Boatyards, fish farmers and dive schools need to look at hulls, nets and moorings without sending a diver down. They want a small tethered underwater camera vehicle that one person lowers from a boat by hand. There is no mains supply aboard, so it carries its own energy.

It must go ahead and astern, rise and sink, and turn on the spot. It need not move sideways. If the pilot presses stop, or the tether parts or floods, every propeller must stop. Without power it must rest level and just afloat.

It joins our existing pilot's unit by a 100 m tether, 4.5 mm thick, with a six-pin M12 × 1 plug: one pair for data, one for a 12 V run signal, one for the 16.8 V charger.

We are a marine equipment maker with turning, milling, sheet metal, printing, electronics assembly and a pressure tank. Suppliers offer moulding, casting, stamping, extrusion, forging, rubber and foam work.

| Target or limit | Value |
|---|---|
| Volume | 2,000 a year |
| Depth | 100 m, IP68 |
| Size without tether | 480 × 440 × 220 mm at most |
| Mass in air | 7 kg at most |
| Dive | 2 h, mostly hovering or under 0.5 m/s, lights on |
| Speed ahead, still water | 1 m/s |
| Supply | 14.4 V nominal |
| Upward pull, at lifting point or tether connection | 450 N |
| Set-down shock | 10 g |
| Water | fresh and sea, 0 to 30 °C |
| Trim without power | within 3° of level, 0 to 50 g of lift |
| Propeller guards | stop a 12 mm ball |
| Picture and light | 4K, 3,000 lumens |
| Factory cost | 1,200 euros at most |

# The design

**1. What 100 m and two hours mean**

At 100 m the water presses with 1.0 MPa. A 14.4 V, 9 Ah pack holds 130 Wh, so a two-hour dive may draw 65 W on average. Lamps take 2 × 1.4 A × 11.2 V = 31 W and camera and modem 5 W, which leaves under 29 W for moving. That suits hovering and creeping, not two hours at full thrust.

**2. A wet hull round small dry rooms**

A dry hull at the size limit would carry 1 MPa × 0.48 × 0.44 m = 210 kN on its back. I let the hull flood and keep only four rooms dry: a main housing, a camera housing and two lamps. The skin then needs just 2.5 mm of PC-ABS.

**3. Three propellers**

Two level thrusters, 302 mm apart, give ahead, astern and turning. One upright thruster in a well on the centreline gives rise and sink. Four slanted thrusters would add sideways motion, which nobody asks for, at the cost of another motor, driver and plug. The two level propellers have opposite hands, so their reaction torques cancel on a straight course.

Guard bars on a 10.5 mm pitch would leave gaps of 8.3 mm in the well, and a child's finger could reach the blades 20 mm behind. Nine bars on a 6.3 mm pitch leave 6.3 − 2.2 = 4.1 mm, less than the 5.6 mm of the smallest test finger, and a tie across them keeps them from spreading. The upright thruster can spare the thrust that this costs, as it works against only some 20 g of lift.

**4. A motor that runs full of water**

A sealed motor needs a shaft seal that holds 1 MPa. I use an epoxy-coated stator and let water through, which also cools it.

- Torque needed: with a torque coefficient of 0.044, a 60 mm propeller at 5,000 rpm takes 0.044 × 1,000 × 83.3² × 0.06⁵ = 0.24 N m.
- Torque available: 450 rpm/V gives 0.021 N m/A, so 0.24 N m takes 11.3 A. The driver's 14 A peak gives 0.3 N m.
- Thrust: a coefficient of 0.25 gives 0.25 × 1,000 × 83.3² × 0.06⁴ = 22 N each.
- Drag at 1 m/s, without tether: 0.5 × 1,000 × 0.395 × 0.183 × 0.5 = 18 N, against 44 N from two thrusters.

The shaft runs in two polymer bushes. The rotor hub takes the thrust ahead and a collar takes it astern. The tip gap is about 1.25 mm. All three thrusters share every piece except the propeller's hand.

**5. Clean water for going astern**

If the rear thrusters drew from the hull, their suction would disturb the depth sensor inside it. Each has its own intake, opening ahead in a corner pod, so it can also push its jet forward.

**6. The main housing lies across**

The housing is 160 mm long over its caps, and plugs add 24 mm. Lengthwise, with the 58 mm tether dish behind it, the vehicle would be 221 + 40 + 184 + 58 = 503 mm long, over the limit. Across, behind the well, it fits.

The strapped battery's corner reaches 51 mm from the axis, so the bore is 104 mm. A 3 mm wall sees 1 × 107 / (2 × 3) = 18 MPa, and even an endless tube would buckle only at 2.2 × 69,000 × (3 / 107)³ = 3.3 MPa. The port cap is 8 mm thick under its nuts: 1.24 × 47² / 8² = 43 MPa, before the holes raise it. Three times that is still under the 276 MPa at which 6061-T6 yields. Water pressure pushes both caps home.

**7. All leads at one end**

Seven plugs sit in the port cap, which also carries the tray with battery and boards. The inside is wired in the open, and tube and blind cap slide on last. Sockets at both ends would trap tails during closing. The plugs are angled, so each socket turns in a plain hole until its lead points the right way, and is then nutted from inside.

**8. Heat out of a closed tube**

The tray is 3 mm of 1050 aluminium, chosen for conduction. Silicone pads join pack and drivers to it, and its tab is screwed to the wet cap. A whole discharge at rated thrust should warm the pack by about 33 K, an estimate still to be tested. Two propellers then take at least 2 × 0.24 N m × 524 rad/s = 250 W, the two-hour dive only 65 W. A discharge's heat grows with its current, so that dive should warm the pack by about 33 × 65 / 250 = 9 K. From 55 °C the controller eases the thrust.

**9. Pulling past the plastic**

A 3 mm saddle spans the housing and carries both the lifting eye and the tether socket. The eye's pull makes 450 N × 160 mm / 4 = 18 N m. A flat strip, 50 mm wide with its 8.7 mm hole, would see 290 MPa and yield; folded ribs bring this to under 70 MPa. The socket's shelf sees 450 × 22 / 96 mm³ = 103 MPa. 5052-H32 yields at about 190 MPa.

**10. Few moulds, no slides**

The hull's belly mirrors its back. A pod or intake turned over therefore fits the other side, and one mould serves both. This is where the cost aim decides. It also decides the frame: a laser-cut 2 mm sheet with five tabs instead of a moulded chassis with its own tool.

**11. Afloat and level**

Foam lies above the frame and under its stern, with steel plates low in the belly. Each plate takes 6.05 cm³ × 7 g/cm³ = 42 g of lift. Three go to starboard and one to port, where the plugs and leads are. For the sea, four more go into a second pair of pockets abreast of the centre of buoyancy. Salt water adds only 5.6 l × 25 g/l = 140 g, so 3 mm plates, which take 4 × 42 = 168 g, would use up the 20 g of lift as well and sink it. These four are 2.5 mm thick: 4 × 42 × 2.5 / 3 = 140 g. The model shows them fitted; for fresh water they must come out, or the vehicle sinks.

**12. One front for three windows**

Camera and lamps share a 36 × 6 mm toughened window and an M44 bezel. Over the 30 mm opening the glass sees 1.24 × (15 / 6)² = 8 MPa. The lamp bodies shed heat into the water; in air a breaker on each LED board opens at 77 °C. By then the metal bezel can burn a hand, so the breaker must open sooner, at a temperature to be found by tests in air and in 30 °C water.

**13. Stopping**

The run signal holds four switches closed: three for the motors, one for lamps and electronics. Below 8 V all open. The vehicle puts no voltage on these pins, so a flooded plug cannot start it. Fresh water conducts poorly, though, and may not pull the signal below 8 V to stop it. The comparator's limit and load must be worked out for that case, then tried.

**Making**

- PC-ABS, moulded: fairings, nose barrel, pods, rear ducts.
- PBT-GF30, moulded, as it is stiff and takes up little water: motor bases, cones, propellers, intakes.
- 6061-T6, turned: housings, caps, lamp bodies, bezels, rotor hubs, all hard anodised; reflectors, polished.
- Sheet, laser-cut: frame, saddle, tray, strap, lamp plates; ballast in 316.
- 316, turned: motor shafts and lifting eye.
- FR4, etched and populated: motor drivers, power, control, compass and LED boards.
- Foam, moulded: three floats. Gaskets and pads: die-cut.
- Bought: stators and magnet rings, bushes, battery, camera, modem, windows, plugs, sensors, valves.

**Assembly and service**

1. Build the thrusters; screw the rear ones to their intakes.
2. Build lamps with pods, and the camera, in dry air.
3. Wire the port cap and tray, slide on tube and blind cap, test under vacuum and at 1.0 MPa.
4. Fit housing, saddle, upright thruster, camera, barrel, lamps and rear drives to the frame. Plug in the leads and tie them clear of the rotors.
5. Add the floats, close the fairings with ten M4 and four small screws, push in the rear ducts, fit the eye.
6. Trim in a tank of fresh water, then screw the sea plates into their pockets from below.

One screw frees a rear duct and lays its propeller open with the hull shut.

**Check**

| Target | Verdict |
|---|---|
| 2,000 a year | not shown; moulds and laser work suit it, but 19 turned pieces each make 38,000 a year, so machine and assembly hours must be worked out |
| 100 m, IP68 | stresses low; seals to be tested |
| Size | met: 429 × 395 × 191 mm with the eye |
| Mass | met: 5.6 kg, or 5.8 kg with the sea plates |
| 2 h dive | to be tested; needs a 65 W average |
| 1 m/s | to be tested; tether drag comes on top |
| 14.4 V | met |
| Pilot's unit | plug and tether met: six pins, M12 × 1, 100 m of 4.5 mm; the modem must be matched to the unit's and tested |
| 450 N | saddle's bending stays under yield; its twist under the socket's pull, and the joints, to be tested |
| 10 g | to be tested |
| Water, 0 to 30 °C | to be tested; near 0 °C the pack gives less than 130 Wh, so its cold capacity must be checked against the two-hour dive. In the warmest water the pack may warm by 55 − 30 = 25 K, and the two-hour dive should take about 9 K of that. Lasting full thrust, which the brief doesn't ask for, is eased above about 22 °C |
| Trim | to be tested; about 20 g of lift expected, but 30 °C fresh water takes 5.6 l × 4.3 g/l = 24 g off what cold water gives. The hull's own expansion returns part; the balance must be worked out and the ballast thinned to suit |
| 12 mm ball | met: widest gap about 10 mm |
| 4K, 3,000 lumens | camera met; light to be tested |
| Stop | to be tested, once the comparator is worked out for a plug flooded with fresh water |
| 1,200 euros | not costed; shared moulds, common thruster and sheet frame serve it, but a full costing must come before release |

One weak spot I don't accept: the rear thrusters' guards stand close to the blades, so a small finger could still reach them. They need narrower gaps and more distance, to be proved, like the well's bars, with a child's test finger; this costs some thrust. Still to be worked out are finer bars behind the propellers, finer rings ahead of them that still let the motor's lead in, and whether the thrust left is enough for 1 m/s.

Weak spots I accept: Battery and well propeller are reached only with the fairings off. The camera cannot tilt.

Corrosion stays open. There is no sacrificial anode, so stainless screws rely on insulating paste. If a long soak in sea water shows pitting, the frame needs an anode.

So two needs are still missed: fingers safe from the rear blades, and hands safe from hot bezels. The model below has neither the new rear guards nor the earlier breakers, and both hold up its release.

design.py (build123d, millimetres) builds the pieces and their assembly, and ends with product, the parts list, where each made piece names the folder of its shop programs. Its other words: bodies: what moves as one, the first standing still; joins: how the copies of a body hold; joints: a tree, each at 0 in the pose drawn; cables: drawn only; order: each copy with the way it comes from, and how far; show: about six seconds of the product at work; yearly: how many are made in a year; spec: the ratings, loads, sizes and flows of such a product; drives: what moves each axis; balances: it walks, flies, swims or balances. Part 1 of 3:

FILE: design.py
"""Tethered camera ROV: a flooded fairing round a sheet frame, with three thrusters, two lamps, a camera and a sealed main housing."""

import math
from collections import namedtuple
from functools import cache

from build123d import *


# x to starboard, y toward the nose; heights count from the middle plane, where the fairings part.
MID = 91.5  # middle plane above the floor; the skin has a seam there
WALL = 2.5
SEAM = 0.5  # gap between neighbouring mouldings, which pilots, pegs and ribs keep even
DRAFT = math.tan(math.radians(1))
PIN_DRAFT = math.tan(math.radians(0.6))
polar = lambda r, angle: (r * math.cos(math.radians(angle)), r * math.sin(math.radians(angle)))

# ---- Hull: one fair surface over a net of stations, tail to nose; the belly mirrors the back
# y, deck height, half width of the valley, shoulder height, flank x, flank z, half beam, height of the side
HULL = [
    (-208.6, -4, 26, -4, 52, -5, 60, -6),
    (-208, 6, 26, 6, 52, 5, 61, -1),
    (-206, 27, 28, 27, 61, 26, 73, 11),
    (-190, 46, 34, 46, 73, 46, 83, 22),
    (-160, 64, 40, 64, 94, 63, 103, 32),
    (-122, 79, 42, 79, 124, 76, 148, 38),
    (-83, 88, 42, 88, 145, 78, 190, 43),
    (-44, 89, 44, 92, 146, 77, 199, 42),
    (-4, 81, 58, 92, 141, 77, 197, 40),
    (34, 71, 66, 91, 132, 80, 169, 41),
    (76, 52, 71, 88, 128, 80, 161, 41),
    (118, 24, 74, 81, 128, 75, 158, 39),
    (160, -7, 76, 69, 130, 65, 155, 34),
    (195, -7, 78, 51, 130, 49, 150, 25),
    (216, -7, 81, 32, 126, 30, 146, 13),
    (220, -7, 86, 6, 125, 5, 138, -1),
    (220.6, -7, 88, -4, 123, -5, 136, -6),
]
POD_EDGE = [(8, 0), (10, 28), (23, 55), (52, 64), (90, 62), (135, 53), (180, 40), (230, 36)]  # y, z of the seam round a corner pod
POD_INNER_X, POD_NOSE_X, POD_NOSE_Y = 105, 60, 180
BELLY_DRAIN_AT, BELLY_DRAINS, BELLY_DRAIN_PITCH, BELLY_DRAIN = (94, -46), (3, 2), (12, 30), (25, 7)
BARREL_Y, BARREL_R, BARREL_END_R, BARREL_HALF = 170, 49, 42, 85
BARREL_SLOTS = [(-56, 28), (0, 32), (56, 28)]  # x, length
BARREL_SLOT_Y, BARREL_SLOT_WIDTH = 174, 4.5
BARREL_WINDOW = (132, 15, 3)  # width, depth below and height above the middle plane
CAMERA_GAP = 1  # round the bezel: half a degree at the frame's tab moves it by 0.7
WELL_Y = -6
UPPER_WELL = [(30, 50), (32, 72), (38, 93)]  # r, z of the flare, from the guard outward
LOWER_WELL = [(30, 38), (31.5, 62), (39, 93)]
RIM_BLEND = 9  # round the well and the dish
WELL_BARS, WELL_BAR_PITCH = 9, 6.3  # gaps of 4.1 keep a child's finger out; a tie halves the bars' span
DISH_Y, DISH_FLOOR = -160, 45
DISH = [(13, DISH_Y, DISH_FLOOR, 0), (20, DISH_Y + 1, 53, 13), (29, DISH_Y + 1, 66, 27)]  # r, y, z, lean
DISH_HOLE = 22  # passes the socket's nut, so that the fairing lifts off with the socket in place
EYE_Y, EYE_SEAT = -112, 80.5
DRAINS = [((78, 40), (76, 30), (73, 19)), ((66, -25), (63, -37), (55, -47))]  # curved slots on each shoulder
DRAIN_WIDTH = 3.5
DECK_SLOT_X, DECK_SLOT_Y, DECK_SLOT_LENGTH, DECK_SLOT_WIDTH = 6, 64, 42, 6.5  # the pair ahead of the well
CROSS_DRAINS = [(-62, 24, 3.5, 89), (-198, 30, 2.4, 35)]  # y, length, width, z
GILL_Y, GILL_WIDTH, GILL_HALF = -183, 5, 18
RIBS_Y, RIB_FOOT = (-73, -92), 76
# Three plates to starboard and one to port, where the plugs and leads are, trim it level in fresh water
BALLAST_X, BALLAST_Y, BALLAST_FLOOR, BALLAST, BALLAST_PITCH, BALLAST_PLATES = 100, 68, 68, (32, 65, 3), 44, (3, 1)
# For the sea, two plates go into each of a second pair of pockets. These lie abreast of the centre of buoyancy, so that it stays level
TRIM_X, TRIM_Y, TRIM_FLOOR, SEA_PLATES, SEA_PLATE_T = 132, -13, 60, 2, 2.5
CRADLE_X = 64
# x, y, height at which the two bosses meet (None: they clamp the frame), height under the skin
POSTS = [(24, -189, None, 41), (62, -178, None, 48), (46, 96, None, 36), (100, 14, 30, 84), (128, 120, 12, 65)]
BARREL_POSTS = [(52, 150, None, 38), (52, 190, None, 38)]
BOSS_D, INSERT_CORE, INSERT_HOLE, INSERT_SEAT, TOWER_BORE, TOWER_WALL = 10.5, 5.3, 5.5, 8.5, 7.8, 2.1
PILOT_D, PILOT_LENGTH, PILOT_PLAY = 7, 1.5, 0.2  # each tower's pilot enters the boss opposite, through the frame where they clamp it
NACELLE_SCREWS = [(188.5, -10), (190.5, -51)]  # two screw wells under each nacelle
NACELLE_BOSS, NACELLE_WELL, NACELLE_PILOT, NACELLE_FLOOR = 7.2, 4.8, 4.6, 1.5

# ---- Thrusters: z along the flow, 0 at the back of the mounting flange
THRUSTER_X, THRUSTER_Y = 151, -24
NOZZLE_R, NOZZLE_OUT, NOZZLE_FRONT, NOZZLE_BACK = 31, 33.9, -8, 32
FLANGE_T, FLANGE_R, MOUNT_R, MOUNT_ANGLES = 3, 45, 40, (120, 155, 205, 240)
LUG_R, LUG_FLOOR, LUG_HOLE = 38, 6, 4  # the upper lug has the insert for the duct's screw, the lower one takes its peg
HUB_R, HUB_FRONT, HUB_BACK, HUB_SCREW_R, LEAD_R = 16, -6, 5, 10.5, 10
MOTOR_LEAD, LEAD_WAY = 6, 6.6  # 3 x 1.3 mm2 in a polyurethane jacket, and the holes and notches that it passes
TUBE_END, STATOR_AT, STATOR_LENGTH, STATOR_BORE = 22, 6.5, 14, 9
SHAFT_D, SHAFT_FRONT, BUSH_D, BUSH_LENGTH, BUSH_FLANGE, END_PLAY = 4, -13, 5.5, 6, 0.75, 0.1
ROTOR_R, SLEEVE_BORE, ROTOR_FRONT, ROTOR_SPIGOT, ROTOR_DISC, ROTOR_BACK = 14, 26, 7, 24, 26, 29
PROP_R, PROP_PITCH, PROP_BLADES, PROP_END, PROP_SCREW_R, BLADE_Z = 30, 62, 3, 2, 8, 18
BLADE = [(-42, 22, 1.2), (-28, 27.8, 1.9), (-14, 29.6, 2.3), (0, PROP_R, 2.4), (14, 29.6, 2.2), (28, 27.8, 1.8), (42, 22, 1.2)]  # angle, tip radius, thickness
FLUSH_D, FLUSH_ANGLES = 3, (60, 120, 240, 300)  # holes through rotor hub and propeller, which let the air out and the water through
CONE_LENGTH, COLLAR = 21, (10, 5)
RING_R, RING_T, RING_DEPTH, RING_SPOKES = 24, 1.8, 5, 6  # a guard ring on the cone leaves gaps of 7 in the nozzle's inlet
# y, inner x, outer x, top, bottom, fullness of a rear duct's bore
DUCT_Y = THRUSTER_Y - NOZZLE_BACK
DUCT = ((DUCT_Y, 121, 181, 30, 30, 2), (-70, 119.5, 183, 33, 31.5, 2), (-90, 116, 189, 44, 36, 2.5), (-120, 110, 200, 54, 41, 3.6), (-180, 98, 220, 61, 45, 4.5))
GUARD_Y, GUARD_BARS, GUARD_PITCH, GUARD_T, GUARD_DEPTH = DUCT_Y - 2.5, 5, 10, 2.1, 6  # an upright tie halves the bars' span
DUCT_SPIGOT, DUCT_RIB = 4, SEAM - 0.1  # a spigot centres the duct in the nozzle, and four ribs centre its mouth in the fairings
# An intake leads from the scoop in a pod to the nozzle. It faces ahead, for thrust astern, and keeps the suction out of the hull, where the depth is measured
INTAKE_Y, INTAKE_WALL = THRUSTER_Y + FLANGE_T, 2
INTAKE = ((-16, 119, 183, 32, 32, 2), (0, 119.5, 182, 31.5, 31.5, 2), (20, 121.5, 181, 31, 31, 2), (50, 131, 180, 28, 28, 2), (85, 146, 179, 21, 21, 2), (115, 161, 178, 12, 12, 2))
INTAKE_SCREWS, INTAKE_HOLE, INTAKE_FOOT_T = [(112, 9), (132, 82)], 3.1, 3.5
INTAKE_FEET = [[(108, 2), (121, 2), (123, 18), (108.5, 14)], [(127, 42), (132, 42), (150, 90), (128, 88)]]
PEG_X, PEG_Z, PEG_D, PEG_TIP, EAR_Y, EAR_D, EAR_LENGTH = 158, 42, 4, 11, 14, 8.5, 5  # two pegs of each pod enter ears on its intake

# ---- Main housing: a tube across the vehicle, behind the well
# All leads enter by the port cap, which carries the tray: the inside is wired in the open, and tube and blind cap slide on last
MAIN_X, MAIN_Y, MAIN_D, MAIN_BORE, MAIN_HALF = 3, -98, 110, 104, 76
CAP_FLANGE, CAP_SPIGOT, CAP_FLOOR, CAP_POCKET, CAP_GROOVES = 4, 14, 11, 94, (2.5, 7.5)
CAP_X = MAIN_HALF + CAP_FLANGE
SPIGOT_PLAY, GROOVE_WIDTH, GROOVE_DEPTH, CORD = 0.1, 2.8, 1.6, 2  # O-rings of 2 mm cord, squeezed 20%
ENTRY_R, ENTRY_HEAD, ENTRY_THREAD = 36, 11, 10  # M10 x 1.5 fittings
# A wet socket, M10 x 1, sits in a plain hole: it is turned until its key aims the angled plug, then nutted in a counterbore that takes a box spanner
WET_THREAD, WET_HOLE, WET_NUT_FLATS, WET_NUT, WET_COUNTERBORE = 12, 10.1, 12, 3, 18.5
# y, z of each wet socket in the main cap, and the angle from the nose at which its plug's lead leaves
INLETS = {"port motor": (polar(ENTRY_R, 340), 10), "vertical motor": (polar(ENTRY_R, 305), 0), "starboard motor": (polar(ENTRY_R, 270), -25),
          "port lamp": ((11, -12), -29), "starboard lamp": (polar(ENTRY_R, 200), -95), "camera": (polar(ENTRY_R, 235), -60), "tether": ((-36, 11), 180)}
DEPTH_ENTRY, VALVE_ENTRIES = (-11, -12), [polar(ENTRY_R, 235), polar(ENTRY_R, 305)]
WET_FLANGE, WET_NOSE, WET_OUTLET, WET_HIGH = 4, 12, 18.5, 24  # heights of a mated socket and plug above the cap
BOOTS = {"motor": (9.5, 18), "lamp": (7, 13), "signal": (8, 15)}  # diameter and reach of a plug's outlet
SADDLE_SCREWS, TRAY_SCREWS = [(-13, 26), (13, 26)], [(-17, 16), (17, 16)]
# The tray is the heat sink: pads join the pack and the motor drivers to it, and its tab lies in heat paste on the wet cap, about 1.4 K/W in all
TRAY_T, TRAY_Z, TRAY_HALF, TRAY_WIDTH, TRAY_NECK, TRAY_TAB = 3, 1, 56, 96, 48, 23
TRAY_EAR, TRAY_EAR_BEND, PIN_D, PIN_LENGTH, PIN_STUD = 14, 61, 6, 9, 5  # a pin in the blind cap carries the tray's far end
BATTERY = (116, 68, 37)  # twelve 18650 cells and their protection board
BATTERY_PAD, DRIVER_PAD, DRIVER_PAD_Y, PAD_CORNER = (98, 66, 1.5), (30, 24, 4), -3, 3
BATTERY_Z = TRAY_Z - BATTERY_PAD[2] * 0.8  # the strap squeezes the pad by a fifth
STRAP_T, STRAP_LENGTH, STRAP_SCREWS, STRAP_LIP = 1, 76, (60, 85), 16
PCB, BOARD, BOARD_HOLES, STACK_PITCH, STANDOFF = 1.6, (36, 64), (28, 56), 37, 12
LEVELS = [TRAY_Z + 6 + k * (PCB + STANDOFF) for k in range(3)]
# The boards plug into each other by pin headers. x, y of these and of the sockets that face up; the place along the edge of those that face out
DRIVER_HEADER, CONTROL_HEADER, HEADER_PITCH, HEADER_HIGH = (0, -21), (0, 21), 2.54, 8.5
CONTROL_MODEM, CONTROL_DEPTH, CONTROL_LEAK, CONTROL_COMPASS = (6, -19), -16, -4, 8
POWER_MODEM, POWER_TETHER, POWER_LAMPS, POWER_THERMISTOR = (25, -3), 0, (-12, 12), -4
BAY_DEPTH, BAY_WIDTH, BAY_Y = 20, 20, 12  # the notch that makes room for the battery's XT60 plug
MOTOR_BAY_DEPTH, MOTOR_BAY_WIDTH = 6, 15  # the same in a driver, for the motor's MR30 plug
XT60_OUT, MR30_OUT, PLUG_IN = 15, 11, 6  # how far these plugs stand out of their sockets, sleeves included, and how far they go in

# ---- Camera and lamps: z along the view, 0 at the front of the body
FRONT_Y, LAMP_X = 214.5, 115
FRONT_THREAD, THREAD_LENGTH, RELIEF, APERTURE = 44, 6, 2, 30  # M44 x 1
GLASS_D, GLASS_T, GASKET_T, GASKET_BORE = 36, 6, 0.5, 28
GLASS_SEAT = GLASS_T + 1.6 * GASKET_T
BEZEL_D, BEZEL_LIP, BEZEL_DEPTH = 48, 2.5, 7.5
LAMP_D, LAMP_LENGTH, LAMP_FLOOR, LAMP_SCREWS, LED_BOARD_D = 46, 34.5, 20, (30, 22), 29
LAMP_PLATE_T, POD_SCREW_Z, LED_BOARD_T, THERMAL_T, THERMAL_BORE = 2, 30, 0.8, 0.5, 10
LAMP_Y = FRONT_Y - LAMP_LENGTH
CAMERA_D, CAMERA_BORE, CAMERA_LENGTH, CAMERA_NECK, CAMERA_ROOM = 62, 50, 70.5, 13, 19
CAMERA_FLANGE, CAMERA_SPIGOT, CAMERA_SCREW_R, CAMERA_ENTRY, CAMERA_HOLES = 5, 7, 28, -11.5, 28
CAMERA_BOARD, COMPASS_SOCKET, CAMERA_RECESS = 34, (0, -3), (32, 1)  # the cap is recessed under the compass board's copper
CAMERA_TAB_SCREWS = [(-9, 14), (9, 14)]
CAMERA_Y = FRONT_Y - CAMERA_LENGTH - CAMERA_FLANGE

# ---- Frame, saddle and floats
FRAME_T = 2
FRAME_TOP = FRAME_T / 2
LAMP_TAB_Y, CAMERA_TAB_Y = LAMP_Y - LAMP_PLATE_T, CAMERA_Y  # the faces that the units bolt to
# The saddle carries 450 N from the eye, or from the tether socket on its shelf, into the caps
SADDLE_T, SADDLE_Z, SADDLE_HALF, SADDLE_RIB, SADDLE_RIB_HALF, SADDLE_FOOT, SADDLE_FOOT_X = 3, 62, 25, 16, CAP_X - 7, CAP_X + 22, CAP_X + 15.5
SHELF_TOP, SHELF_SLOPE, SHELF_WIDTH, SHELF_END = DISH_FLOOR - WALL - SEAM, 60, 64, 14
FRAME_RAIL = 105
TIE_HOLE, TIE_SPOTS = 3.5, [(72, -14), (110, 50), (110, 125)]  # for cable ties
CLINCH_HOLE = {3: 4.2, 4: 5.4, 6: 8.7}
CLEARANCE = {3: 3.4, 4: 4.5, 6: 6.6}
EYE_HEX, EYE_BASE, EYE_LUG, EYE_THICK, EYE_HIGH, EYE_HOLE, EYE_SHANK, EYE_THREAD = 15, 5, 14, 8, 19, 6, 25, 7.5
EYE_STEM_D, EYE_STEM = 13, EYE_SEAT + SEAM - SADDLE_Z - SADDLE_T  # the stem is tightened on the saddle; the hexagon stays clear of the plastic
# Two floats lie on the frame and one under its stern, so that the centre of buoyancy stands over the centre of gravity.
# Height and plan of each step in a float's underside
SIDE_FLOAT = [(FRAME_TOP, [(46, -40), (86, -40), (86, 27), (115, 27), (123, 60), (123, 106), (114, 116), (59, 116), (56, 84), (3, 80), (3, 44), (36, 36), (49, 16)]),
              (10, [(74, -36), (92, -36), (92, -123), (102, -123), (109, -92), (112, -70), (112, -30), (103, -30), (103, -8), (116, -8), (118, 22), (127, 50), (141, 85), (141, 108), (74, 108)]),
              (46, [(24, -64), (94, -64), (94, -120), (109, -120), (120, -99), (134, -87), (152, -82), (160, -14), (148, 8), (143, 50), (138, 104), (90, 104),
                    (60, 20), (52, -14), (42, -33), (24, -50)])]
STERN_FLOAT = [(FRAME_TOP, [(88, -156), (-88, -156), (-75, -185), (-56, -200), (-32, -200), (-32, -181), (32, -181), (32, -200), (56, -200), (75, -185)])]
FLOAT_GAP, TOWER_WAY = 2, 15  # under the skin, and where a screw tower passes frame, float or pod

UP = (Align.CENTER, Align.CENTER, Align.MIN)
sides = lambda rows: [(s * x, *rest) for x, *rest in rows for s in (1, -1)]
corners = lambda w, h: [(sx * w / 2, sy * h / 2) for sx in (1, -1) for sy in (1, -1)]


# ---- Shapes that several pieces share

def faired(poles, t):
    """The point at t of the cubic B-spline with these poles."""
    last = len(poles) - 3
    k = min(int(t), last - 1)
    knots, d = [min(max(k + i - 3, 0), last) for i in range(7)], list(poles[k:k + 4])
    for r in (1, 2, 3):
        for j in range(3, r - 1, -1):
            a = (t - knots[j]) / (knots[j + 4 - r] - knots[j])
            d[j] = tuple(p + a * (q - p) for p, q in zip(d[j - 1], d[j]))
    return d[3]


@cache
def stringer(v):
    """The poles of the hull's line from tail to nose, at v across it."""
    poles = []
    for y, deck, valley, crest, flank_x, flank_z, beam, side in HULL:
        half = [(0.55 * valley, deck), (valley - 6, deck), (valley + 1, crest), (valley + 18, crest), (flank_x, flank_z),
                (beam - 0.06 * (side + 8), side), (beam, min(0, side - 3)), (beam + 0.5, -10)]
        poles.append(faired([(-x, y, z) for x, z in half[::-1]] + [(0, y, deck)] + [(x, y, z) for x, z in half], v))
    return poles


def on_hull(u, v, depth):
    at = lambda du, dv: Vector(faired(stringer(max(v + dv, 0)), max(u + du, 0)))
    normal = (at(0, 0.001) - at(0, -0.001)).cross(at(0.001, 0) - at(-0.001, 0)).normalized()
    return at(0, 0) - normal * depth


@cache
def hull(depth=0.0, floor=0.0):
    """The solid above z = floor that lies depth under the skin."""
    steps = [k / 3 for k in range(3 * (len(HULL) - 3) + 1)]
    sections = [Wire([Edge.make_spline([on_hull(u, v, depth) for v in steps], parameters=steps)]) for u in steps]
    block = Solid.make_box(600, 600, 150, Plane((-300, -300, floor)))
    return min(block.split(Shell.make_loft(sections).face(), Keep.ALL), key=lambda s: s.volume)


@cache
def whole_hull(depth=0.0):
    back = max(hull(depth).faces(), key=lambda f: f.center().Z)
    return Solid(Shell([back, back.mirror(Plane.XY)])).fix()


def turned(*profile):
    """A solid about z from the corners (r, z) of its half section."""
    with BuildPart() as p:
        with BuildSketch(Plane.XZ):
            Polygon(*profile, align=None)
        revolve(axis=Axis.Z)
    return p.part


def peg(d, z0, z1, draft=DRAFT):
    """A round post that is d across at z0 and widens toward z1."""
    return turned((0, z0), (d / 2, z0), (d / 2 + draft * abs(z1 - z0), z1), (0, z1))


def blade_of_steel(outline, z0, z1, draft=DRAFT):
    """A slot-shaped plug along the points of outline, (centre, end, width) if straight or (a, b, c, width) if curved, widening from z0 to z1."""
    *points, width = outline
    with BuildPart() as p:
        for z in (z0, z1):
            w = width + 2 * draft * abs(z - z0)
            with BuildSketch(Plane.XY.offset(z)):
                if len(points) == 3:
                    SlotArc(Edge.make_three_point_arc(*points), w)
                else:
                    SlotCenterPoint(*points, w)
        loft(ruled=True)
    return p.part


def web(length, thick, z0, z1, draft=PIN_DRAFT):
    """A rib along x that is thick at z0 and widens toward z1."""
    more = 2 * draft * abs(z1 - z0)
    with BuildPart() as p:
        with BuildSketch(Plane((0, 0, z1), (1, 0, 0), (0, 0, z0 - z1))):
            Rectangle(length + more, thick + more)
        extrude(amount=abs(z1 - z0), taper=math.degrees(math.atan(draft)))
    return p.part


@cache
def funnel(grow=0.0, rows=DUCT):
    """The bore of the starboard rear duct or intake, grown by a wall."""
    sections = []
    for y, x0, x1, top, bottom, n in rows:
        points = []
        for c, s in (polar(1, 12 * i) for i in range(30)):
            reach = (abs(c) ** n + abs(s) ** n) ** (-1 / n)
            points.append(((x0 + x1) / 2 + ((x1 - x0) / 2 + grow) * reach * c, y, ((top if s > 0 else bottom) + grow) * reach * s))
        points = points[1:] + points[:1]
        sections.append(Wire([Edge.make_spline(points, periodic=True, parameters=list(range(31)))]))
    return Solid.make_loft(sections)


@cache
def barrel(grow=0.0, longer=0.0):
    half = BARREL_HALF + longer
    end_r = BARREL_R - (BARREL_R - BARREL_END_R) * (half / BARREL_HALF) ** 2
    with BuildPart() as p:
        with BuildSketch(Plane.XY.shift_origin((0, BARREL_Y, 0))):
            with BuildLine():
                ThreePointArc((-half, end_r + grow), (0, BARREL_R + grow), (half, end_r + grow))
                Polyline((half, end_r + grow), (half, 0), (-half, 0), (-half, end_r + grow))
            make_face()
        revolve(axis=Axis((0, BARREL_Y, 0), (1, 0, 0)))
    return p.part.rotate(Axis((0, BARREL_Y, 0), (1, 0, 0)), -90)


@cache
def pod_zone(grow=0.0):
    """The room that the starboard pod takes out of the fairings."""
    edge = [(y - grow * (z < 60 and y < 50), z + grow * (z > 30)) for y, z in POD_EDGE]
    edge = [(y, -z) for y, z in edge[:0:-1]] + edge
    with BuildPart() as p:
        with BuildSketch(Plane.YZ.offset(POD_NOSE_X)):
            with BuildLine():
                Spline(edge)
                Line(edge[-1], edge[0])
            make_face()
        extrude(amount=160)
        with Locations((POD_INNER_X, POD_NOSE_Y, 0)):
            Box(100, 200, 200, align=(Align.MAX, Align.MAX, Align.CENTER), mode=Mode.SUBTRACT)
    return p.part


def well(flare, grow, end):
    """The flare of the vertical thruster's well from z = end outward, grown by a wall."""
    (r0, z0), (r1, z1), (r2, z2) = flare
    with BuildPart() as p:
        with BuildSketch(Plane.XZ):
            with BuildLine():
                arc = ThreePointArc((r0 + grow + 0.2, z0 + 6), (r1 + grow, z1), (r2 + grow, z2))
                Polyline(arc @ 1, (r2 + grow + 2, z2 + 6), (0, z2 + 6), (0, end), (r0 + grow * 0.94, end), arc @ 0)
            make_face()
        revolve(axis=Axis.Z)
    return Pos(0, WELL_Y) * p.part


def well_mouth(flare):
    """The flare less its guard bars."""
    guard = flare[0][1]
    bar = web(80, 2.2, guard + 5, guard - 1, 2 * DRAFT)
    bars = [Pos(WELL_BAR_PITCH * (k - (WELL_BARS - 1) / 2), WELL_Y) * Rot(0, 0, 90) * bar for k in range(WELL_BARS)] + [Pos(0, WELL_Y) * bar]
    return well(flare, 0, guard) - bars


def well_throat(flare, end):
    r, guard = flare[0]
    return Pos(0, WELL_Y) * peg(2 * r, guard, end - 1)


@cache
def dish(grow=0.0):
    rings = [Plane((0, y, z - grow * (lean == 0))).rotated((lean, 0, 0)) * Wire.make_circle(r + grow * (0.5 if lean == 0 else 1.25)) for r, y, z, lean in DISH]
    return Solid.make_loft(rings)


def pilot(d, root):
    """Stands out of a boss from z = root to PILOT_LENGTH under z = 0, and ends in a lead-in."""
    return turned((0, root), (d / 2, root), (d / 2 - 0.05, 0.5 - PILOT_LENGTH), (d / 2 - 0.45, -PILOT_LENGTH), (0, -PILOT_LENGTH))


def pilot_seat(d):
    return peg(d + PILOT_PLAY, PILOT_LENGTH + PILOT_PLAY, -1, PIN_DRAFT)


def insert_seats(posts):
    return [Pos(x, y, (meet or FRAME_TOP) + PILOT_LENGTH + PILOT_PLAY) for x, y, meet, high in sides(posts)]


def insert_bosses(posts):
    """Bosses that hang from the skin and are cored up to it, each for a pilot and an M4 insert."""
    spots = [(x, y, meet or FRAME_TOP, high + 14) for x, y, meet, high in sides(posts)]
    return [Pos(x, y) * (peg(BOSS_D, z, top, PIN_DRAFT) - peg(INSERT_CORE, z - 1, top + 1, -PIN_DRAFT * 0.9) - Pos(0, 0, z) * pilot_seat(PILOT_D)) for x, y, z, top in spots]


def tower_pilots(posts):
    return [Pos(x, y, -(meet or FRAME_TOP)) * pilot(PILOT_D, FRAME_T + 0.2) for x, y, meet, high in sides(posts)]


def tower_bores(posts, grow=0.0):
    """Screw wells in a lower half, which is drawn belly up."""
    spots = [(x, y, FRAME_TOP if meet is None else -meet, high) for x, y, meet, high in sides(posts)]
    return [Pos(x, y) * peg(TOWER_BORE + 2 * grow, z + WALL - grow * WALL / TOWER_WALL, high + 18, PIN_DRAFT) for x, y, z, high in spots]


def tower_holes(posts):
    return [Pos(x, y, FRAME_TOP if meet is None else -meet) * peg(CLEARANCE[4], -FRAME_T - PILOT_LENGTH - 1, WALL + 1, PIN_DRAFT) for x, y, meet, high in sides(posts)]


NACELLE_SPOTS = [Pos(x, y) for x, y in sides(NACELLE_SCREWS)]


def nacelle_bosses():
    """They stand on the middle plane and run out into the skin."""
    return [at * blade_of_steel(((math.copysign(4, at.position.X), 0), (0, 0), NACELLE_BOSS), 0, 42, PIN_DRAFT) for at in NACELLE_SPOTS]


def gills():
    with BuildPart() as p:
        with BuildSketch(Plane.YZ):
            with Locations((GILL_Y, 0)):
                Trapezoid(GILL_WIDTH + 1.2, 2 * GILL_HALF, 89)
            fillet(vertices().group_by(Axis.Y)[-1], 2)
        extrude(amount=110, both=True)
        Box(150, 500, 100, mode=Mode.SUBTRACT)
    return p.part


def fairing_openings(lower):
    """What the pods, the barrel, the rear ducts and the gills take out of a fairing."""
    duct = funnel(WALL + SEAM)
    towers = [Pos(x, y) * peg(TOWER_WAY, -40, 90, 0) for x, y, meet, high in POSTS if meet]
    cuts = [pod_zone(SEAM) - towers, duct.mirror(Plane.XY) if lower else duct]
    return cuts + [c.mirror(Plane.YZ) for c in cuts] + [barrel(SEAM, SEAM), gills()]


def shoulder_drains(lines):
    return [blade_of_steel((*[(s * x, y) for x, y in line], DRAIN_WIDTH), 80, 96) for line in lines for s in (1, -1)]


def lengthwise_slot(x, y, length, width, z0):
    return blade_of_steel(((x, y), (x, y + (length - width) / 2), width), z0, 96)


def belly_drains():
    spots = [tuple(Vector(BELLY_DRAIN_AT) + at.position)[:2] for at in GridLocations(*BELLY_DRAIN_PITCH, *BELLY_DRAINS).local_locations]
    return [lengthwise_slot(x, y, *BELLY_DRAIN, 70) for x, y in sides(spots)]


POCKETS = [(BALLAST_X, BALLAST_Y, BALLAST_FLOOR), (TRIM_X, TRIM_Y, TRIM_FLOOR)]
BALLAST_SCREWS = sides([(x, y + s * BALLAST_PITCH / 2, floor) for x, y, floor in POCKETS for s in (1, -1)])


def ballast_pockets(grow=0.0):
    with BuildPart() as p:
        with BuildSketch(Plane.XY.offset(-grow)):
            RectangleRounded(BALLAST[0] + 2 + 2 * grow, BALLAST[1] + 2 + 2 * grow, 7 + grow)
        extrude(amount=34, taper=-1.5)
    return [Pos(x, y, floor) * p.part for x, y, floor in sides(POCKETS)]


UPPER_WELL_END = FRAME_TOP + FLANGE_T + NOZZLE_BACK + SEAM
LOWER_WELL_END = -(FRAME_TOP + FLANGE_T + NOZZLE_FRONT) + SEAM


# ---- Mouldings of the outside

ShellPlan = namedtuple("ShellPlan", "outside room lumps dents openings seats", defaults=[()])


def moulded(plan):
    """A shell: its outside less its room. Lumps stand in the room, dents are sunk from outside, openings are cut from within, seats are drilled for inserts."""
    room = plan.room - plan.lumps
    with BuildPart() as p:
        add(plan.outside)
        add(room, mode=Mode.SUBTRACT)
        add(plan.openings, mode=Mode.SUBTRACT)
        add(plan.dents, mode=Mode.SUBTRACT)
        if plan.seats:
            add([at * peg(INSERT_HOLE, -1, INSERT_SEAT, 0) for at in plan.seats], mode=Mode.SUBTRACT)
    return p.part


def blended(body, hollows, radius):
    """A half of the hull with hollows sunk into it, their rims rounded."""
    with BuildPart() as p:
        add(body)
        add(hollows, mode=Mode.SUBTRACT)
        skin = faces().sort_by(SortBy.AREA)[-1]
        fillet([edge for rim in skin.inner_wires() for edge in rim.edges()], radius)
    return p.part


def upper_fairing_plan():
    eye = Pos(0, EYE_Y)
    return ShellPlan(
        outside=[blended(hull(), [well_mouth(UPPER_WELL), dish()], RIM_BLEND), eye * peg(19, EYE_SEAT, EYE_SEAT - 4.5, 0.1)],
        room=blended(hull(WALL, -1), [well(UPPER_WELL, WALL, UPPER_WELL_END), dish(WALL)], RIM_BLEND - WALL),
        lumps=[eye * peg(EYE_STEM_D + 4.5, SADDLE_Z + SADDLE_T, EYE_SEAT), eye * peg(24, EYE_SEAT - WALL, 95, 0.1), *insert_bosses(POSTS),
               *[boss - at * pilot_seat(NACELLE_PILOT) - at * peg(1.8, 0, 20, -PIN_DRAFT / 2) for boss, at in zip(nacelle_bosses(), NACELLE_SPOTS)],
               *[Pos(0, y) * web(150, 1.3, RIB_FOOT, 95) for y in RIBS_Y]],
        dents=[Pos(0, DISH_Y) * peg(DISH_HOLE, DISH_FLOOR - 4, DISH_FLOOR + 1, PIN_DRAFT), eye * peg(19.6, EYE_SEAT, 95, 0.1),
               *shoulder_drains(DRAINS), *[lengthwise_slot(s * DECK_SLOT_X, DECK_SLOT_Y, DECK_SLOT_LENGTH, DECK_SLOT_WIDTH, 38) for s in (1, -1)],
               *[blade_of_steel(((0, y), ((length - width) / 2, y), width), z - 8, z + 12) for y, length, width, z in CROSS_DRAINS]],
        openings=[*fairing_openings(False), well_throat(UPPER_WELL, UPPER_WELL_END), eye * peg(EYE_STEM_D + 2 * SEAM, EYE_SEAT + 1, SADDLE_Z, PIN_DRAFT)],
        seats=insert_seats(POSTS))


def make_upper_fairing():
    return moulded(upper_fairing_plan())


def lower_fairing_plan():
    """Drawn belly up, like the upper one"""
    cradles = [Pos(s * CRADLE_X, MAIN_Y) * Rot(0, 0, 90) * web(56, 1.5, 49, 95) - Pos(0, MAIN_Y) * Rot(0, 90, 0) * peg(MAIN_D + 2 * SEAM, -90, 90, 0) for s in (1, -1)]
    tower_feet = [Pos(x, y) * peg(TOWER_BORE + 2 * TOWER_WALL, -meet, 1, PIN_DRAFT) for x, y, meet, high in sides(POSTS) if meet]
    spots = [Pos(x, y, floor) for x, y, floor in BALLAST_SCREWS]
    lead_notch = Pos(0, WELL_Y + 32) * Rot(0, 0, 90) * web(12, LEAD_WAY + 1, 21, 0, 3 * DRAFT)
    pilots = tower_pilots(POSTS) + [at * pilot(NACELLE_PILOT, 1) for at in NACELLE_SPOTS]
    nacelle_wells = [at * (peg(NACELLE_WELL, NACELLE_FLOOR, 44, PIN_DRAFT) + peg(2.4, -PILOT_LENGTH - 1, NACELLE_FLOOR + 1, PIN_DRAFT)) for at in NACELLE_SPOTS]
    return ShellPlan(
        outside=[blended(hull(), [well_mouth(LOWER_WELL)], RIM_BLEND), *tower_feet, *pilots],
        room=blended(hull(WALL, -1), [well(LOWER_WELL, WALL, LOWER_WELL_END)], RIM_BLEND - WALL),
        lumps=[*ballast_pockets(WALL), *tower_bores(POSTS, TOWER_WALL), *nacelle_bosses(), *pilots, *cradles,
               *[at * peg(BOSS_D, -20, -1, PIN_DRAFT) for at in spots]],
        dents=[*ballast_pockets(), *belly_drains(), *tower_bores(POSTS), *tower_holes(POSTS), *nacelle_wells, *shoulder_drains(DRAINS[1:]),
               *[at * peg(INSERT_CORE, 1, -18, -PIN_DRAFT * 0.9) for at in spots]],
        openings=[*fairing_openings(True), well_throat(LOWER_WELL, LOWER_WELL_END), lead_notch],
        seats=[at * Rot(0, 180, 0) for at in spots])


def make_lower_fairing():
    return moulded(lower_fairing_plan())


ALONG_Y = Rot(-90, 0, 0)  # turns z toward the nose


def pod_features():
    """The bosses for the lamp plate with the pegs for the intake, the screw holes, and the hole round the bezel."""
    spots = [Pos(LAMP_X, 0, s * POD_SCREW_Z) * ALONG_Y for s in (1, -1)]
    pin = turned((0, PEG_TIP), (PEG_D / 2 - 1, PEG_TIP), (PEG_D / 2, EAR_Y - 1), (PEG_D / 2 + 0.6, 70), (0, 70))
    return ([*[at * peg(6, LAMP_Y, FRONT_Y + 2, PIN_DRAFT) for at in spots], *[Pos(PEG_X, 0, s * PEG_Z) * ALONG_Y * pin for s in (1, -1)]],
            [at * peg(2.4, LAMP_Y - 1, LAMP_Y + 24, -PIN_DRAFT / 2) for at in spots], Pos(LAMP_X, 0, 0) * ALONG_Y * peg(BEZEL_D + 2 * SEAM, FRONT_Y - 12, FRONT_Y + 8))


def make_pod():
    """The starboard pod; turned over, it is the port one."""
    bosses, holes, lamp_hole = pod_features()
    room = (whole_hull(WALL) & pod_zone(2)) - bosses
    with BuildPart() as p:
        add(whole_hull() & (pod_zone() + bosses))
        add(room, mode=Mode.SUBTRACT)
        add([barrel(SEAM, SEAM), funnel(0, INTAKE), lamp_hole, *holes], mode=Mode.SUBTRACT)
    return p.part


def intake_foot(outline, screw):
    """It has its full thickness under the aft edge of its screw's head."""
    wedge = Pos(*screw, FRAME_TOP + INTAKE_FOOT_T / 2) * ALONG_Y * Pos(0, 0, -3) * web(60, INTAKE_FOOT_T - 2 * 15 * PIN_DRAFT, 15, -40)
    with BuildPart() as p:
        with BuildSketch():
            Polygon(*outline, align=None)
        extrude(amount=2 * INTAKE_FOOT_T)
        add(wedge, mode=Mode.INTERSECT)
    return p.part


def intake_features():
    """What the intake carries outside (the socket for the nozzle, screw bosses, feet, ears for the pod), and what is cored from aft."""
    mouth, depth = Pos(THRUSTER_X, INTAKE_Y) * ALONG_Y, -NOZZLE_FRONT - FLANGE_T + PILOT_PLAY
    socket = mouth * peg(2 * (NOZZLE_OUT + INTAKE_WALL), depth + INTAKE_WALL, 0)
    bosses = [mouth * blade_of_steel((polar(MOUNT_R - 3, a), polar(MOUNT_R, a), 6), 10, 0) for a in MOUNT_ANGLES]
    feet = [intake_foot(*foot) for foot in zip(INTAKE_FEET, INTAKE_SCREWS)]
    spots = [Pos(PEG_X, 0, s * PEG_Z) * ALONG_Y * Rot(0, 0, s * 90) for s in (1, -1)]
    ears = [at * peg(EAR_D, EAR_Y + EAR_LENGTH, EAR_Y - 1, PIN_DRAFT) for at in spots]
    ribs = [at * Pos(8, 0) * web(10, INTAKE_WALL, EAR_Y + 2 * EAR_LENGTH, INTAKE_Y) for at in spots]
    holes = [mouth * peg(2 * NOZZLE_OUT, depth, -1) + mouth * peg(2 * NOZZLE_OUT, 0.6, -1, 1),
             mouth * Pos(-NOZZLE_OUT - 4, 0) * web(14, 2 * (FRAME_TOP + INTAKE_FOOT_T) + 0.4, INTAKE_FEET[0][0][1] - INTAKE_Y, -1),
             *[mouth * Pos(*polar(MOUNT_R, a)) * peg(2.4, 11, -1, PIN_DRAFT) for a in MOUNT_ANGLES],
             *[at * (peg(PEG_D + 0.3, EAR_Y + EAR_LENGTH + 1, EAR_Y - 1, PIN_DRAFT) + peg(EAR_D + 0.4, EAR_Y, INTAKE_Y - 1, PIN_DRAFT)) for at in spots]]
    return [socket, *bosses, *feet, *ears, *ribs], holes


def intake_moulding():
    lumps, holes = intake_features()
    with BuildPart() as p:
        add(funnel(INTAKE_WALL, INTAKE))
        add(lumps)
        add(whole_hull(WALL + SEAM), mode=Mode.INTERSECT)
        add([funnel(0, INTAKE), *holes], mode=Mode.SUBTRACT)
    return p.part


def make_intake():
    """It carries the thruster by all four holes of its flange, and lies flat on the frame, which so takes the thrust in its own plane. Turned over, it is the port one"""
    moulding = intake_moulding()
    with BuildPart() as p:
        add(moulding)
        with Locations([(x, y, FRAME_TOP + INTAKE_FOOT_T) for x, y in INTAKE_SCREWS]):
            Hole(INTAKE_HOLE / 2, INTAKE_FOOT_T)
    return p.part


def barrel_plan(lower):
    width, below, above = BARREL_WINDOW
    with BuildPart() as window:
        with BuildSketch(Plane.XZ.offset(-BARREL_Y + 25)):
            Trapezoid(width, 2 * (below if lower else above), 85)
        extrude(amount=40)
    bosses, holes = (tower_bores(BARREL_POSTS, TOWER_WALL), tower_bores(BARREL_POSTS) + tower_holes(BARREL_POSTS)) if lower else (insert_bosses(BARREL_POSTS), [])
    ends = [Pos(s * (BARREL_HALF + 5), BARREL_Y) * Rot(0, 0, 90) * web(120, 10, 0, 60, DRAFT) for s in (1, -1)]
    slots = [blade_of_steel(((x, BARREL_SLOT_Y), (x + (length - BARREL_SLOT_WIDTH) / 2, BARREL_SLOT_Y), BARREL_SLOT_WIDTH), 38, 52) for x, length in BARREL_SLOTS]
    pilots = tower_pilots(BARREL_POSTS) if lower else []
    return ShellPlan(outside=[barrel(0, 2).split(Plane.XY), *pilots], room=barrel(-WALL, 3), lumps=bosses + pilots, dents=ends + slots + holes,
                     openings=[window.part, ALONG_Y * peg(BEZEL_D + 2 * CAMERA_GAP, FRONT_Y - 16, FRONT_Y + 10, 0)], seats=[] if lower else insert_seats(BARREL_POSTS))


def make_upper_barrel():
    return moulded(barrel_plan(False))


def make_lower_barrel():
    """Drawn belly up"""
    return moulded(barrel_plan(True))


def duct_axis(z=0.0):
    return Pos(THRUSTER_X, DUCT_Y, z) * Rot(90, 0, 0)


def duct_features():
    """What the duct carries outside (screw boss, peg, their ties, ribs, the spigot in the nozzle), its flare less the guard, and its throat and screw hole.
    The screw is reached through the mouth, so the duct draws out aft with the hull shut, and lays the propeller open."""
    top, bottom = duct_axis(LUG_R), duct_axis(-LUG_R)
    bosses = [top * peg(9, 0, 40, PIN_DRAFT), bottom * turned((0, -DUCT_SPIGOT), (LUG_HOLE / 2 - 0.6, -DUCT_SPIGOT), (LUG_HOLE / 2 - 0.15, 1 - DUCT_SPIGOT), (LUG_HOLE / 2 + 0.4, 50), (0, 50))]
    ties = [duct_axis(s * (LUG_R - 4)) * Rot(0, 0, 90) * web(7, thick, 0, 50) for s, thick in ((1, 5), (-1, 1.6))]
    ribs = [funnel(WALL + DUCT_RIB) & duct_axis() * Rot(0, 0, angle) * web(200, 2, 10, 115) for angle in (45, -45)]
    spigot = duct_axis() * peg(2 * NOZZLE_R + 0.1, -DUCT_SPIGOT, 1)
    guard, bar = Pos(THRUSTER_X, GUARD_Y) * Rot(90, 0, 0), web(70, GUARD_T, GUARD_DEPTH, -1, 2 * DRAFT)
    bars = [guard * Pos(0, GUARD_PITCH * (k - (GUARD_BARS - 1) / 2)) * bar for k in range(GUARD_BARS)] + [guard * Pos(0, 0, -1) * Rot(0, 0, 90) * bar]
    flare = funnel().split(Plane.XZ.offset(-GUARD_Y)) - bars + top * peg(6.2, FLANGE_T, 38, PIN_DRAFT)
    return [*bosses, *ties, *ribs, spigot], flare, [guard * peg(2 * PROP_R - 0.4, 0, -8, 1.5 * DRAFT), top * peg(CLEARANCE[3], FLANGE_T, -1)]


def make_starboard_duct():
    lumps, flare, holes = duct_features()
    with BuildPart() as p:
        add(funnel(WALL))
        add(lumps)
        add(whole_hull(), mode=Mode.INTERSECT)
        add([flare, *holes], mode=Mode.SUBTRACT)
    return p.part


def make_port_duct():
    with BuildPart() as p:
        add(kept(make_starboard_duct).mirror(Plane.YZ))
    return p.part


def float_features(stern):
    """A float's drafted block, the roof that it is cut to, and the holes for screw towers."""
    with BuildPart() as block:
        for z, plan in STERN_FLOAT if stern else SIDE_FLOAT:
            with BuildSketch(Plane.XY.offset(z)):
                Polygon(*plan, align=None)
                fillet(vertices(), 3.5)
            extrude(amount=92 - z, taper=-1)
    towers = sides(POSTS[1:2]) if stern else POSTS[3:4]
    return block.part, Pos(0, 0, -FLOAT_GAP) * hull(WALL, -1), [Pos(x, y) * peg(TOWER_WAY, 0, 95) for x, y, meet, high in towers]


def foam_float(stern):
    """Subsea polyurethane foam of 0.24 g/cm3 under a sealing coat. It crushes at 4.5 MPa, so 100 m load it to under a quarter"""
    block, roof, towers = float_features(stern)
    with BuildPart() as p:
        add(block)
        add(roof, mode=Mode.INTERSECT)
        add(towers, mode=Mode.SUBTRACT)
    return p.part


def make_stern_float():
    """Drawn belly up."""
    return foam_float(True)


def make_starboard_float():
    return foam_float(False)


def make_port_float():
    with BuildPart() as p:
        add(kept(make_starboard_float).mirror(Plane.YZ))
    return p.part


# ---- Thrusters

def make_motor_base():
    """Nozzle, four arms, hub and bearing tube in one moulding."""
    tube_r = STATOR_BORE / 2
    with BuildPart() as p:
        with BuildSketch(Plane.XZ):
            with BuildLine():
                lip = RadiusArc((NOZZLE_R + 0.05, -3), (NOZZLE_OUT - 1.2, NOZZLE_FRONT), -9)
                Polyline(lip @ 1, (NOZZLE_OUT - 0.15, NOZZLE_FRONT), (NOZZLE_OUT, 0), (NOZZLE_OUT - 0.4, NOZZLE_BACK), (NOZZLE_R + 0.45, NOZZLE_BACK), (NOZZLE_R, 0), lip @ 0)
            make_face()
        revolve(axis=Axis.Z)
        with BuildSketch(Plane.XY.offset(-FLANGE_T)):
            Circle(FLANGE_R)
            Circle(NOZZLE_R + 1.5, mode=Mode.SUBTRACT)
            Polygon((0, 0), polar(90, MOUNT_ANGLES[0] - 9), (-90, 0), polar(90, MOUNT_ANGLES[-1] + 9), align=None, mode=Mode.INTERSECT)
            fillet(vertices().filter_by(lambda v: math.hypot(v.X, v.Y) > FLANGE_R - 1), 3)
            with Locations([polar(MOUNT_R, a) for a in MOUNT_ANGLES]):
                Circle(CLEARANCE[3] / 2, mode=Mode.SUBTRACT)
        extrude(amount=FLANGE_T)
        with Locations((0, LUG_R), (0, -LUG_R)):
            add(peg(9.4, NOZZLE_BACK, 0, PIN_DRAFT))
            add([peg(6.2, NOZZLE_BACK - LUG_FLOOR, -1, PIN_DRAFT), peg(LUG_HOLE, 20, NOZZLE_BACK + 1, 0)], mode=Mode.SUBTRACT)
        with BuildSketch(Plane.YZ.offset(HUB_R - 1)) as arm:
            Polygon((-0.7, HUB_FRONT + 2), (0.7, HUB_FRONT + 2), (1.2, 0), (0.6, HUB_BACK - 0.5), (-0.6, HUB_BACK - 0.5), (-1.2, 0), align=None)
        spoke = extrude(amount=NOZZLE_R - HUB_R + 2.2)
        with PolarLocations(0, 3, 90, 270):
            add(spoke)
        add(turned((BUSH_D / 2, HUB_FRONT), (4.9, HUB_FRONT), (5, -WALL), (HUB_R - 2.1, -WALL), (HUB_R - 2, HUB_FRONT), (HUB_R - 0.1, HUB_FRONT), (HUB_R, 0),
                   (HUB_R - 0.1, HUB_BACK), (HUB_R - 2, HUB_BACK), (HUB_R - 2.1, 0), (5.6, 0), (5.5, STATOR_AT), (tube_r, STATOR_AT), (tube_r - 0.15, TUBE_END), (BUSH_D / 2, TUBE_END)))
        with PolarLocations(HUB_SCREW_R, 2, 90):
            add([peg(4.8, HUB_FRONT, -1), peg(4.8, 3, -1)])
            add(peg(1.8, HUB_FRONT - 1, 4, 0), mode=Mode.SUBTRACT)
        with Locations((-LEAD_R, 0)):
            Cylinder(LEAD_WAY / 2, 10, mode=Mode.SUBTRACT)
    return p.part


def cone_body(grow=0.0, past=0.0):
    with BuildPart() as p:
        with BuildSketch(Plane.XZ):
            with BuildLine():
                r, tip = HUB_R - 0.1 + grow, -CONE_LENGTH - grow
                arc = TangentArc((r - 0.3, -8), (r * 0.45, tip + 1.6), tangent=(-0.04, -1))
                nose = TangentArc((0, tip), arc @ 1, tangent=(1, 0))
                Polyline(nose @ 0, (0, past), (r, past), arc @ 0)
            make_face()
        revolve(axis=Axis.Z)
    return p.part


def cone_plan():
    wells = lambda wall, floor: [Pos(0, s * HUB_SCREW_R) * peg(4.8 + 2 * wall, floor, -CONE_LENGTH - 2) for s in (1, -1)]
    holes = [Pos(0, s * HUB_SCREW_R) * peg(2.5, 1, -3, PIN_DRAFT) for s in (1, -1)]
    inner, outer = RING_R - RING_T / 2, RING_R + RING_T / 2
    guard = [turned((inner, 0), (outer, 0), (outer - 0.2, -RING_DEPTH), (inner + 0.2, -RING_DEPTH)),
             *[at * web(RING_R - HUB_R + 1, 1.5, 0.5 - RING_DEPTH, 0, 2 * DRAFT) for at in PolarLocations((RING_R + HUB_R - 1) / 2, RING_SPOKES, 30).local_locations]]
    return ShellPlan(outside=[cone_body() + guard], room=cone_body(-2, 1), lumps=wells(1.4, 0), dents=wells(0, -2) + holes,
                     openings=[Pos(-HUB_R - 2, 0) * web(18, LEAD_WAY, -15, 2, 2 * DRAFT)])


def make_motor_cone():
    return moulded(cone_plan())


FLUSH_HOLES = [polar(PROP_SCREW_R, angle) for angle in FLUSH_ANGLES]
blade_height = lambda angle, hand: BLADE_Z + hand * PROP_PITCH * angle / 360
radial = lambda angle: Plane.XZ.rotated((0, 0, angle))


def under_blade(hand):
    """The room under a blade, up to its middle."""
    with BuildPart() as p:
        for angle, tip, thick in BLADE:
            with BuildSketch(radial(angle)):
                with Locations((HUB_R - 1.4, 0)):
                    Rectangle(PROP_R - HUB_R + 5, blade_height(angle, hand), align=Align.MIN)
        loft()
    return p.part


def propeller(hand):
    skirt = peg(2 * HUB_R + 0.1, ROTOR_FRONT, ROTOR_BACK, 0.8 * DRAFT) & under_blade(hand)  # under a blade the hub's draft runs the other way
    with BuildPart() as blade:
        for angle, tip, thick in BLADE:
            with BuildSketch(radial(angle)):
                z = blade_height(angle, hand)
                Polygon((HUB_R - 1.2, z - thick / 2), (tip, z - thick / 3), (tip, z + thick / 3), (HUB_R - 1.2, z + thick / 2), align=None)
        loft()
    top = ROTOR_BACK + PROP_END
    with BuildPart() as p:
        add(turned((ROTOR_R + 0.35, ROTOR_FRONT), (HUB_R, ROTOR_FRONT), (HUB_R - 0.32, top - 1.2), (HUB_R - 1.4, top), (0, top), (0, ROTOR_BACK), (ROTOR_R + 0.08, ROTOR_BACK)))
        with PolarLocations(0, PROP_BLADES):
            add(blade.part)
            add(skirt)
        with Locations((0, 0, top)), PolarLocations(PROP_SCREW_R, 2):
            Hole(1.6, 3)
        with Locations([(x, y, top) for x, y in FLUSH_HOLES]):
            Hole(FLUSH_D / 2, 3)
    return p.part


def make_right_propeller():
    return propeller(1)


def make_left_propeller():
    return propeller(-1)


ROTOR_THRUST, ROTOR_SEAT = TUBE_END + BUSH_FLANGE + END_PLAY, SLEEVE_BORE / 2 - 0.02
ROTOR_OUTSIDE = [(4.5, ROTOR_THRUST), (4.5, ROTOR_SPIGOT), (ROTOR_SEAT - 0.3, ROTOR_SPIGOT), (ROTOR_SEAT, ROTOR_SPIGOT + 0.3), (ROTOR_SEAT, ROTOR_DISC),
                 (ROTOR_R, ROTOR_DISC), (ROTOR_R, ROTOR_BACK - 0.4), (ROTOR_R - 0.4, ROTOR_BACK)]

def make_rotor_hub():
    with BuildPart() as p:
        add(turned((SHAFT_D / 2, ROTOR_THRUST), *ROTOR_OUTSIDE, (SHAFT_D / 2, ROTOR_BACK)))
        with Locations((0, 0, ROTOR_BACK)), PolarLocations(PROP_SCREW_R, 2):
            Hole(1.5)
        with Locations([(x, y, ROTOR_BACK) for x, y in FLUSH_HOLES]):
            Hole(FLUSH_D / 2)
    return p.part


SHAFT_PRESS, SHAFT_RUN = 4.08, 3.9  # knurled in the hub's reamed 4 H7; ground to run with 0.06 of play in the bushes, which close to 3.96 when pressed in
SHAFT_OUTSIDE = [(SHAFT_RUN / 2 - 0.4, SHAFT_FRONT), (SHAFT_RUN / 2, SHAFT_FRONT + 0.4), (SHAFT_RUN / 2, ROTOR_THRUST), (SHAFT_PRESS / 2, ROTOR_THRUST + 0.2), (SHAFT_PRESS / 2, ROTOR_BACK - 0.1)]


def make_shaft():
    with BuildPart() as p:
        add(turned((0, SHAFT_FRONT), *SHAFT_OUTSIDE, (0, SHAFT_OUTSIDE[-1][1])))
    return p.part


def make_stator():
    with BuildPart() as p:
        with BuildSketch():
            Circle(11)
            Circle(STATOR_BORE / 2 + 0.03, mode=Mode.SUBTRACT)
            with PolarLocations(10.5, 9):
                Rectangle(5, 1, mode=Mode.SUBTRACT)
        extrude(amount=STATOR_LENGTH)
    return p.part


def make_magnet_ring():
    with BuildPart() as p:
        with BuildSketch():
            Circle(ROTOR_R)
            Circle(SLEEVE_BORE / 2, mode=Mode.SUBTRACT)
        extrude(amount=ROTOR_DISC - ROTOR_FRONT)
        chamfer(faces().sort_by(Axis.Z)[-1].inner_wires()[0].edges(), 0.3)
        with BuildSketch():
            Circle(SLEEVE_BORE / 2 + 0.2)
            Circle(11.4, mode=Mode.SUBTRACT)
            with PolarLocations(12, 12):
                Rectangle(3, 1, mode=Mode.SUBTRACT)
        extrude(amount=STATOR_LENGTH - 1)
    return p.part


def make_bush():
    r, end = BUSH_D / 2 + 0.025, BUSH_FLANGE - BUSH_LENGTH  # 0.05 tight in its H7 seat
    with BuildPart() as p:
        add(turned((SHAFT_D / 2, BUSH_FLANGE), (4.75, BUSH_FLANGE), (4.75, 0), (r, 0), (r, end + 0.4), (r - 0.3, end), (SHAFT_D / 2, end)))
    return p.part


def make_collar():
    with BuildPart() as p:
        Cylinder(COLLAR[0] / 2, COLLAR[1])
        Hole(SHAFT_D / 2)
        Cylinder(1.5, 6, rotation=(0, 90, 0), align=UP, mode=Mode.SUBTRACT)
    return p.part


# ---- Main housing

LEAD_IN = (0.6, 1.6)  # radial and axial size of the 20 degree lead-in for O-rings


def make_main_tube():
    r, (wide, long) = MAIN_BORE / 2, LEAD_IN
    with BuildPart() as p:
        add(turned((r, long - MAIN_HALF), (r + wide, -MAIN_HALF), (MAIN_D / 2, -MAIN_HALF), (MAIN_D / 2, MAIN_HALF), (r + wide, MAIN_HALF), (r, MAIN_HALF - long)))
    return p.part


def spigot_outline(bore, flange, length, grooves):
    """Corners (r, z) of a cap's spigot with its O-ring grooves, from the flange to the tip; the outer face is z = 0."""
    r, root = (bore - SPIGOT_PLAY) / 2, bore / 2 - GROOVE_DEPTH
    line = [(r, -flange)]
    for at in grooves:
        z = -flange - at
        line += [(r, z), (root, z), (root, z - GROOVE_WIDTH), (r, z - GROOVE_WIDTH)]
    return line + [(r, 0.5 - flange - length), (r - 0.5, -flange - length)]


cap_rim = lambda d, flange: [(d / 2 - 0.5, 0), (d / 2, -0.5), (d / 2, -flange)]
CAP_D, BLIND_THREAD, DEEP_THREAD = MAIN_D - 1, 6, 7
TAP_DRILLS = {3: (2.5, 1.2), 4: (3.3, 1.5)}  # diameter, and how far it goes past the thread


def blind_hole(d, depth):
    """A tapped hole along -z: the thread at its major diameter, and the rest of the tap drill."""
    core, run = TAP_DRILLS[d]
    return turned((0, 0), (d / 2, 0), (d / 2, -depth), (core / 2, -depth), (core / 2, -depth - run), (0, -depth - run - core * 0.3))


*WET_SPOTS, DEPTH_SPOT = [(-y, z) for y, z in [*(spot for spot, angle in INLETS.values()), DEPTH_ENTRY]]  # as seen from port


def end_cap(entries, inner_screws):
    with BuildPart() as p:
        add(turned((0, 0), *cap_rim(CAP_D, CAP_FLANGE), *spigot_outline(MAIN_BORE, CAP_FLANGE, CAP_SPIGOT, CAP_GROOVES),
                   (CAP_POCKET / 2, -CAP_FLANGE - CAP_SPIGOT), (CAP_POCKET / 2, -CAP_FLOOR), (0, -CAP_FLOOR)))
        with Locations(entries):
            Hole(5, CAP_FLOOR)
        with Locations(SADDLE_SCREWS):
            add(blind_hole(4, BLIND_THREAD), mode=Mode.SUBTRACT)
        with Locations([Pos(x, y, -CAP_FLOOR) * Rot(0, 180, 0) for x, y in inner_screws]):
            add(blind_hole(3, BLIND_THREAD), mode=Mode.SUBTRACT)
    return p.part


def make_main_cap():
    with BuildPart() as p:
        add(end_cap([DEPTH_SPOT], TRAY_SCREWS))
        with Locations([Pos(x, y, -CAP_FLOOR) * Rot(0, 180, 0) for x, y in WET_SPOTS]):
            CounterBoreHole(WET_HOLE / 2, WET_COUNTERBORE / 2, WET_NUT, CAP_FLOOR)
    return p.part


def make_blind_cap():
    return end_cap(VALVE_ENTRIES, TRAY_SCREWS[:1])


def entry(bore, flange=6, nose_d=13, high=ENTRY_HEAD, length=ENTRY_THREAD):
    """A fitting with an M10 thread, a groove for its face O-ring, and a bell mouth at its inner end."""
    with BuildPart() as p:
        with BuildSketch():
            RegularPolygon(8, 6, major_radius=False)
        extrude(amount=flange)
        add(turned((0, 3 - ENTRY_THREAD), (3.3, 3 - ENTRY_THREAD), (3.8, -length), (5, -length), (5, flange),
                   (nose_d / 2, flange), (nose_d / 2, high - 0.6), (nose_d / 2 - 0.6, high), (0, high)))
        add(turned((5, 0), (6.9, 0), (6.9, 1.15), (5, 1.15)), mode=Mode.SUBTRACT)
        add(bore, mode=Mode.SUBTRACT)
    return p.part


def make_penetrator():
    return entry(peg(5.2, -ENTRY_THREAD, ENTRY_HEAD + 1, 0))


def wet_socket():
    """M12 x 1 for the plug's ring. Its potted tails pass the cap's hole as loose cores, and get their board plugs on the bench."""
    return entry(peg(8, WET_NOSE - 3, WET_NOSE + 1, 0), WET_FLANGE, 12, WET_NOSE, WET_THREAD)


def wet_plug(kind):
    d, reach = BOOTS[kind]
    with BuildPart() as p:
        add(turned((6, WET_FLANGE + 1), (7.5, WET_FLANGE + 1), (7.5, WET_NOSE + 1), (6, WET_NOSE + 1), (6, WET_HIGH - 0.5), (5.5, WET_HIGH), (0, WET_HIGH), (0, WET_NOSE), (6, WET_NOSE)))
        with BuildSketch(Plane.YZ):
            with Locations((0, WET_OUTLET)):
                Circle(d / 2)
        extrude(amount=reach, taper=2)
    return p.part


def make_depth_sensor():
    return entry(peg(3.2, ENTRY_HEAD - 3, ENTRY_HEAD + 1, 0))


def make_vacuum_plug():
    return entry(Pos(0, 0, ENTRY_HEAD) * Solid.make_box(14, 1.5, 2, Plane((-7, -0.75, -1.5))))


def make_relief_valve():
    return entry(Pos(0, 0, 8.5) * Rot(0, 90, 0) * peg(2, -8, 8, 0))


def make_battery():
    with BuildPart() as p:
        Box(*BATTERY, align=(Align.CENTER, Align.CENTER, Align.MAX))
        fillet(edges().filter_by(Axis.Y), 9)
        chamfer(faces().filter_by(Axis.Y).edges(), 1)
    return p.part


def board(size, holes, notch=None):
    """notch: its middle, on the board's edge, and its size"""
    with BuildPart() as p:
        with BuildSketch():
            RectangleRounded(*size, 2)
            with Locations(holes):
                Circle(1.6, mode=Mode.SUBTRACT)
            if notch:
                with Locations(notch[0]):
                    RectangleRounded(*notch[1], 1, mode=Mode.SUBTRACT)
        extrude(amount=PCB)
    return p.part


POWER_BOARD = (BOARD[0] + 2 * STACK_PITCH, BOARD[1])
DRIVER_X = [-STACK_PITCH, 0, STACK_PITCH]
STACK_SPOTS = [(x + dx, dy) for x in DRIVER_X for dx, dy in corners(*BOARD_HOLES)]


def make_motor_driver():
    return board(BOARD, corners(*BOARD_HOLES), ((0, BOARD[1] / 2), (MOTOR_BAY_WIDTH, 2 * MOTOR_BAY_DEPTH)))


def make_control_board():
    return board(BOARD, corners(*BOARD_HOLES))


def make_power_board():
    return board(POWER_BOARD, STACK_SPOTS, ((POWER_BOARD[0] / 2, BAY_Y), (2 * BAY_DEPTH, BAY_WIDTH)))
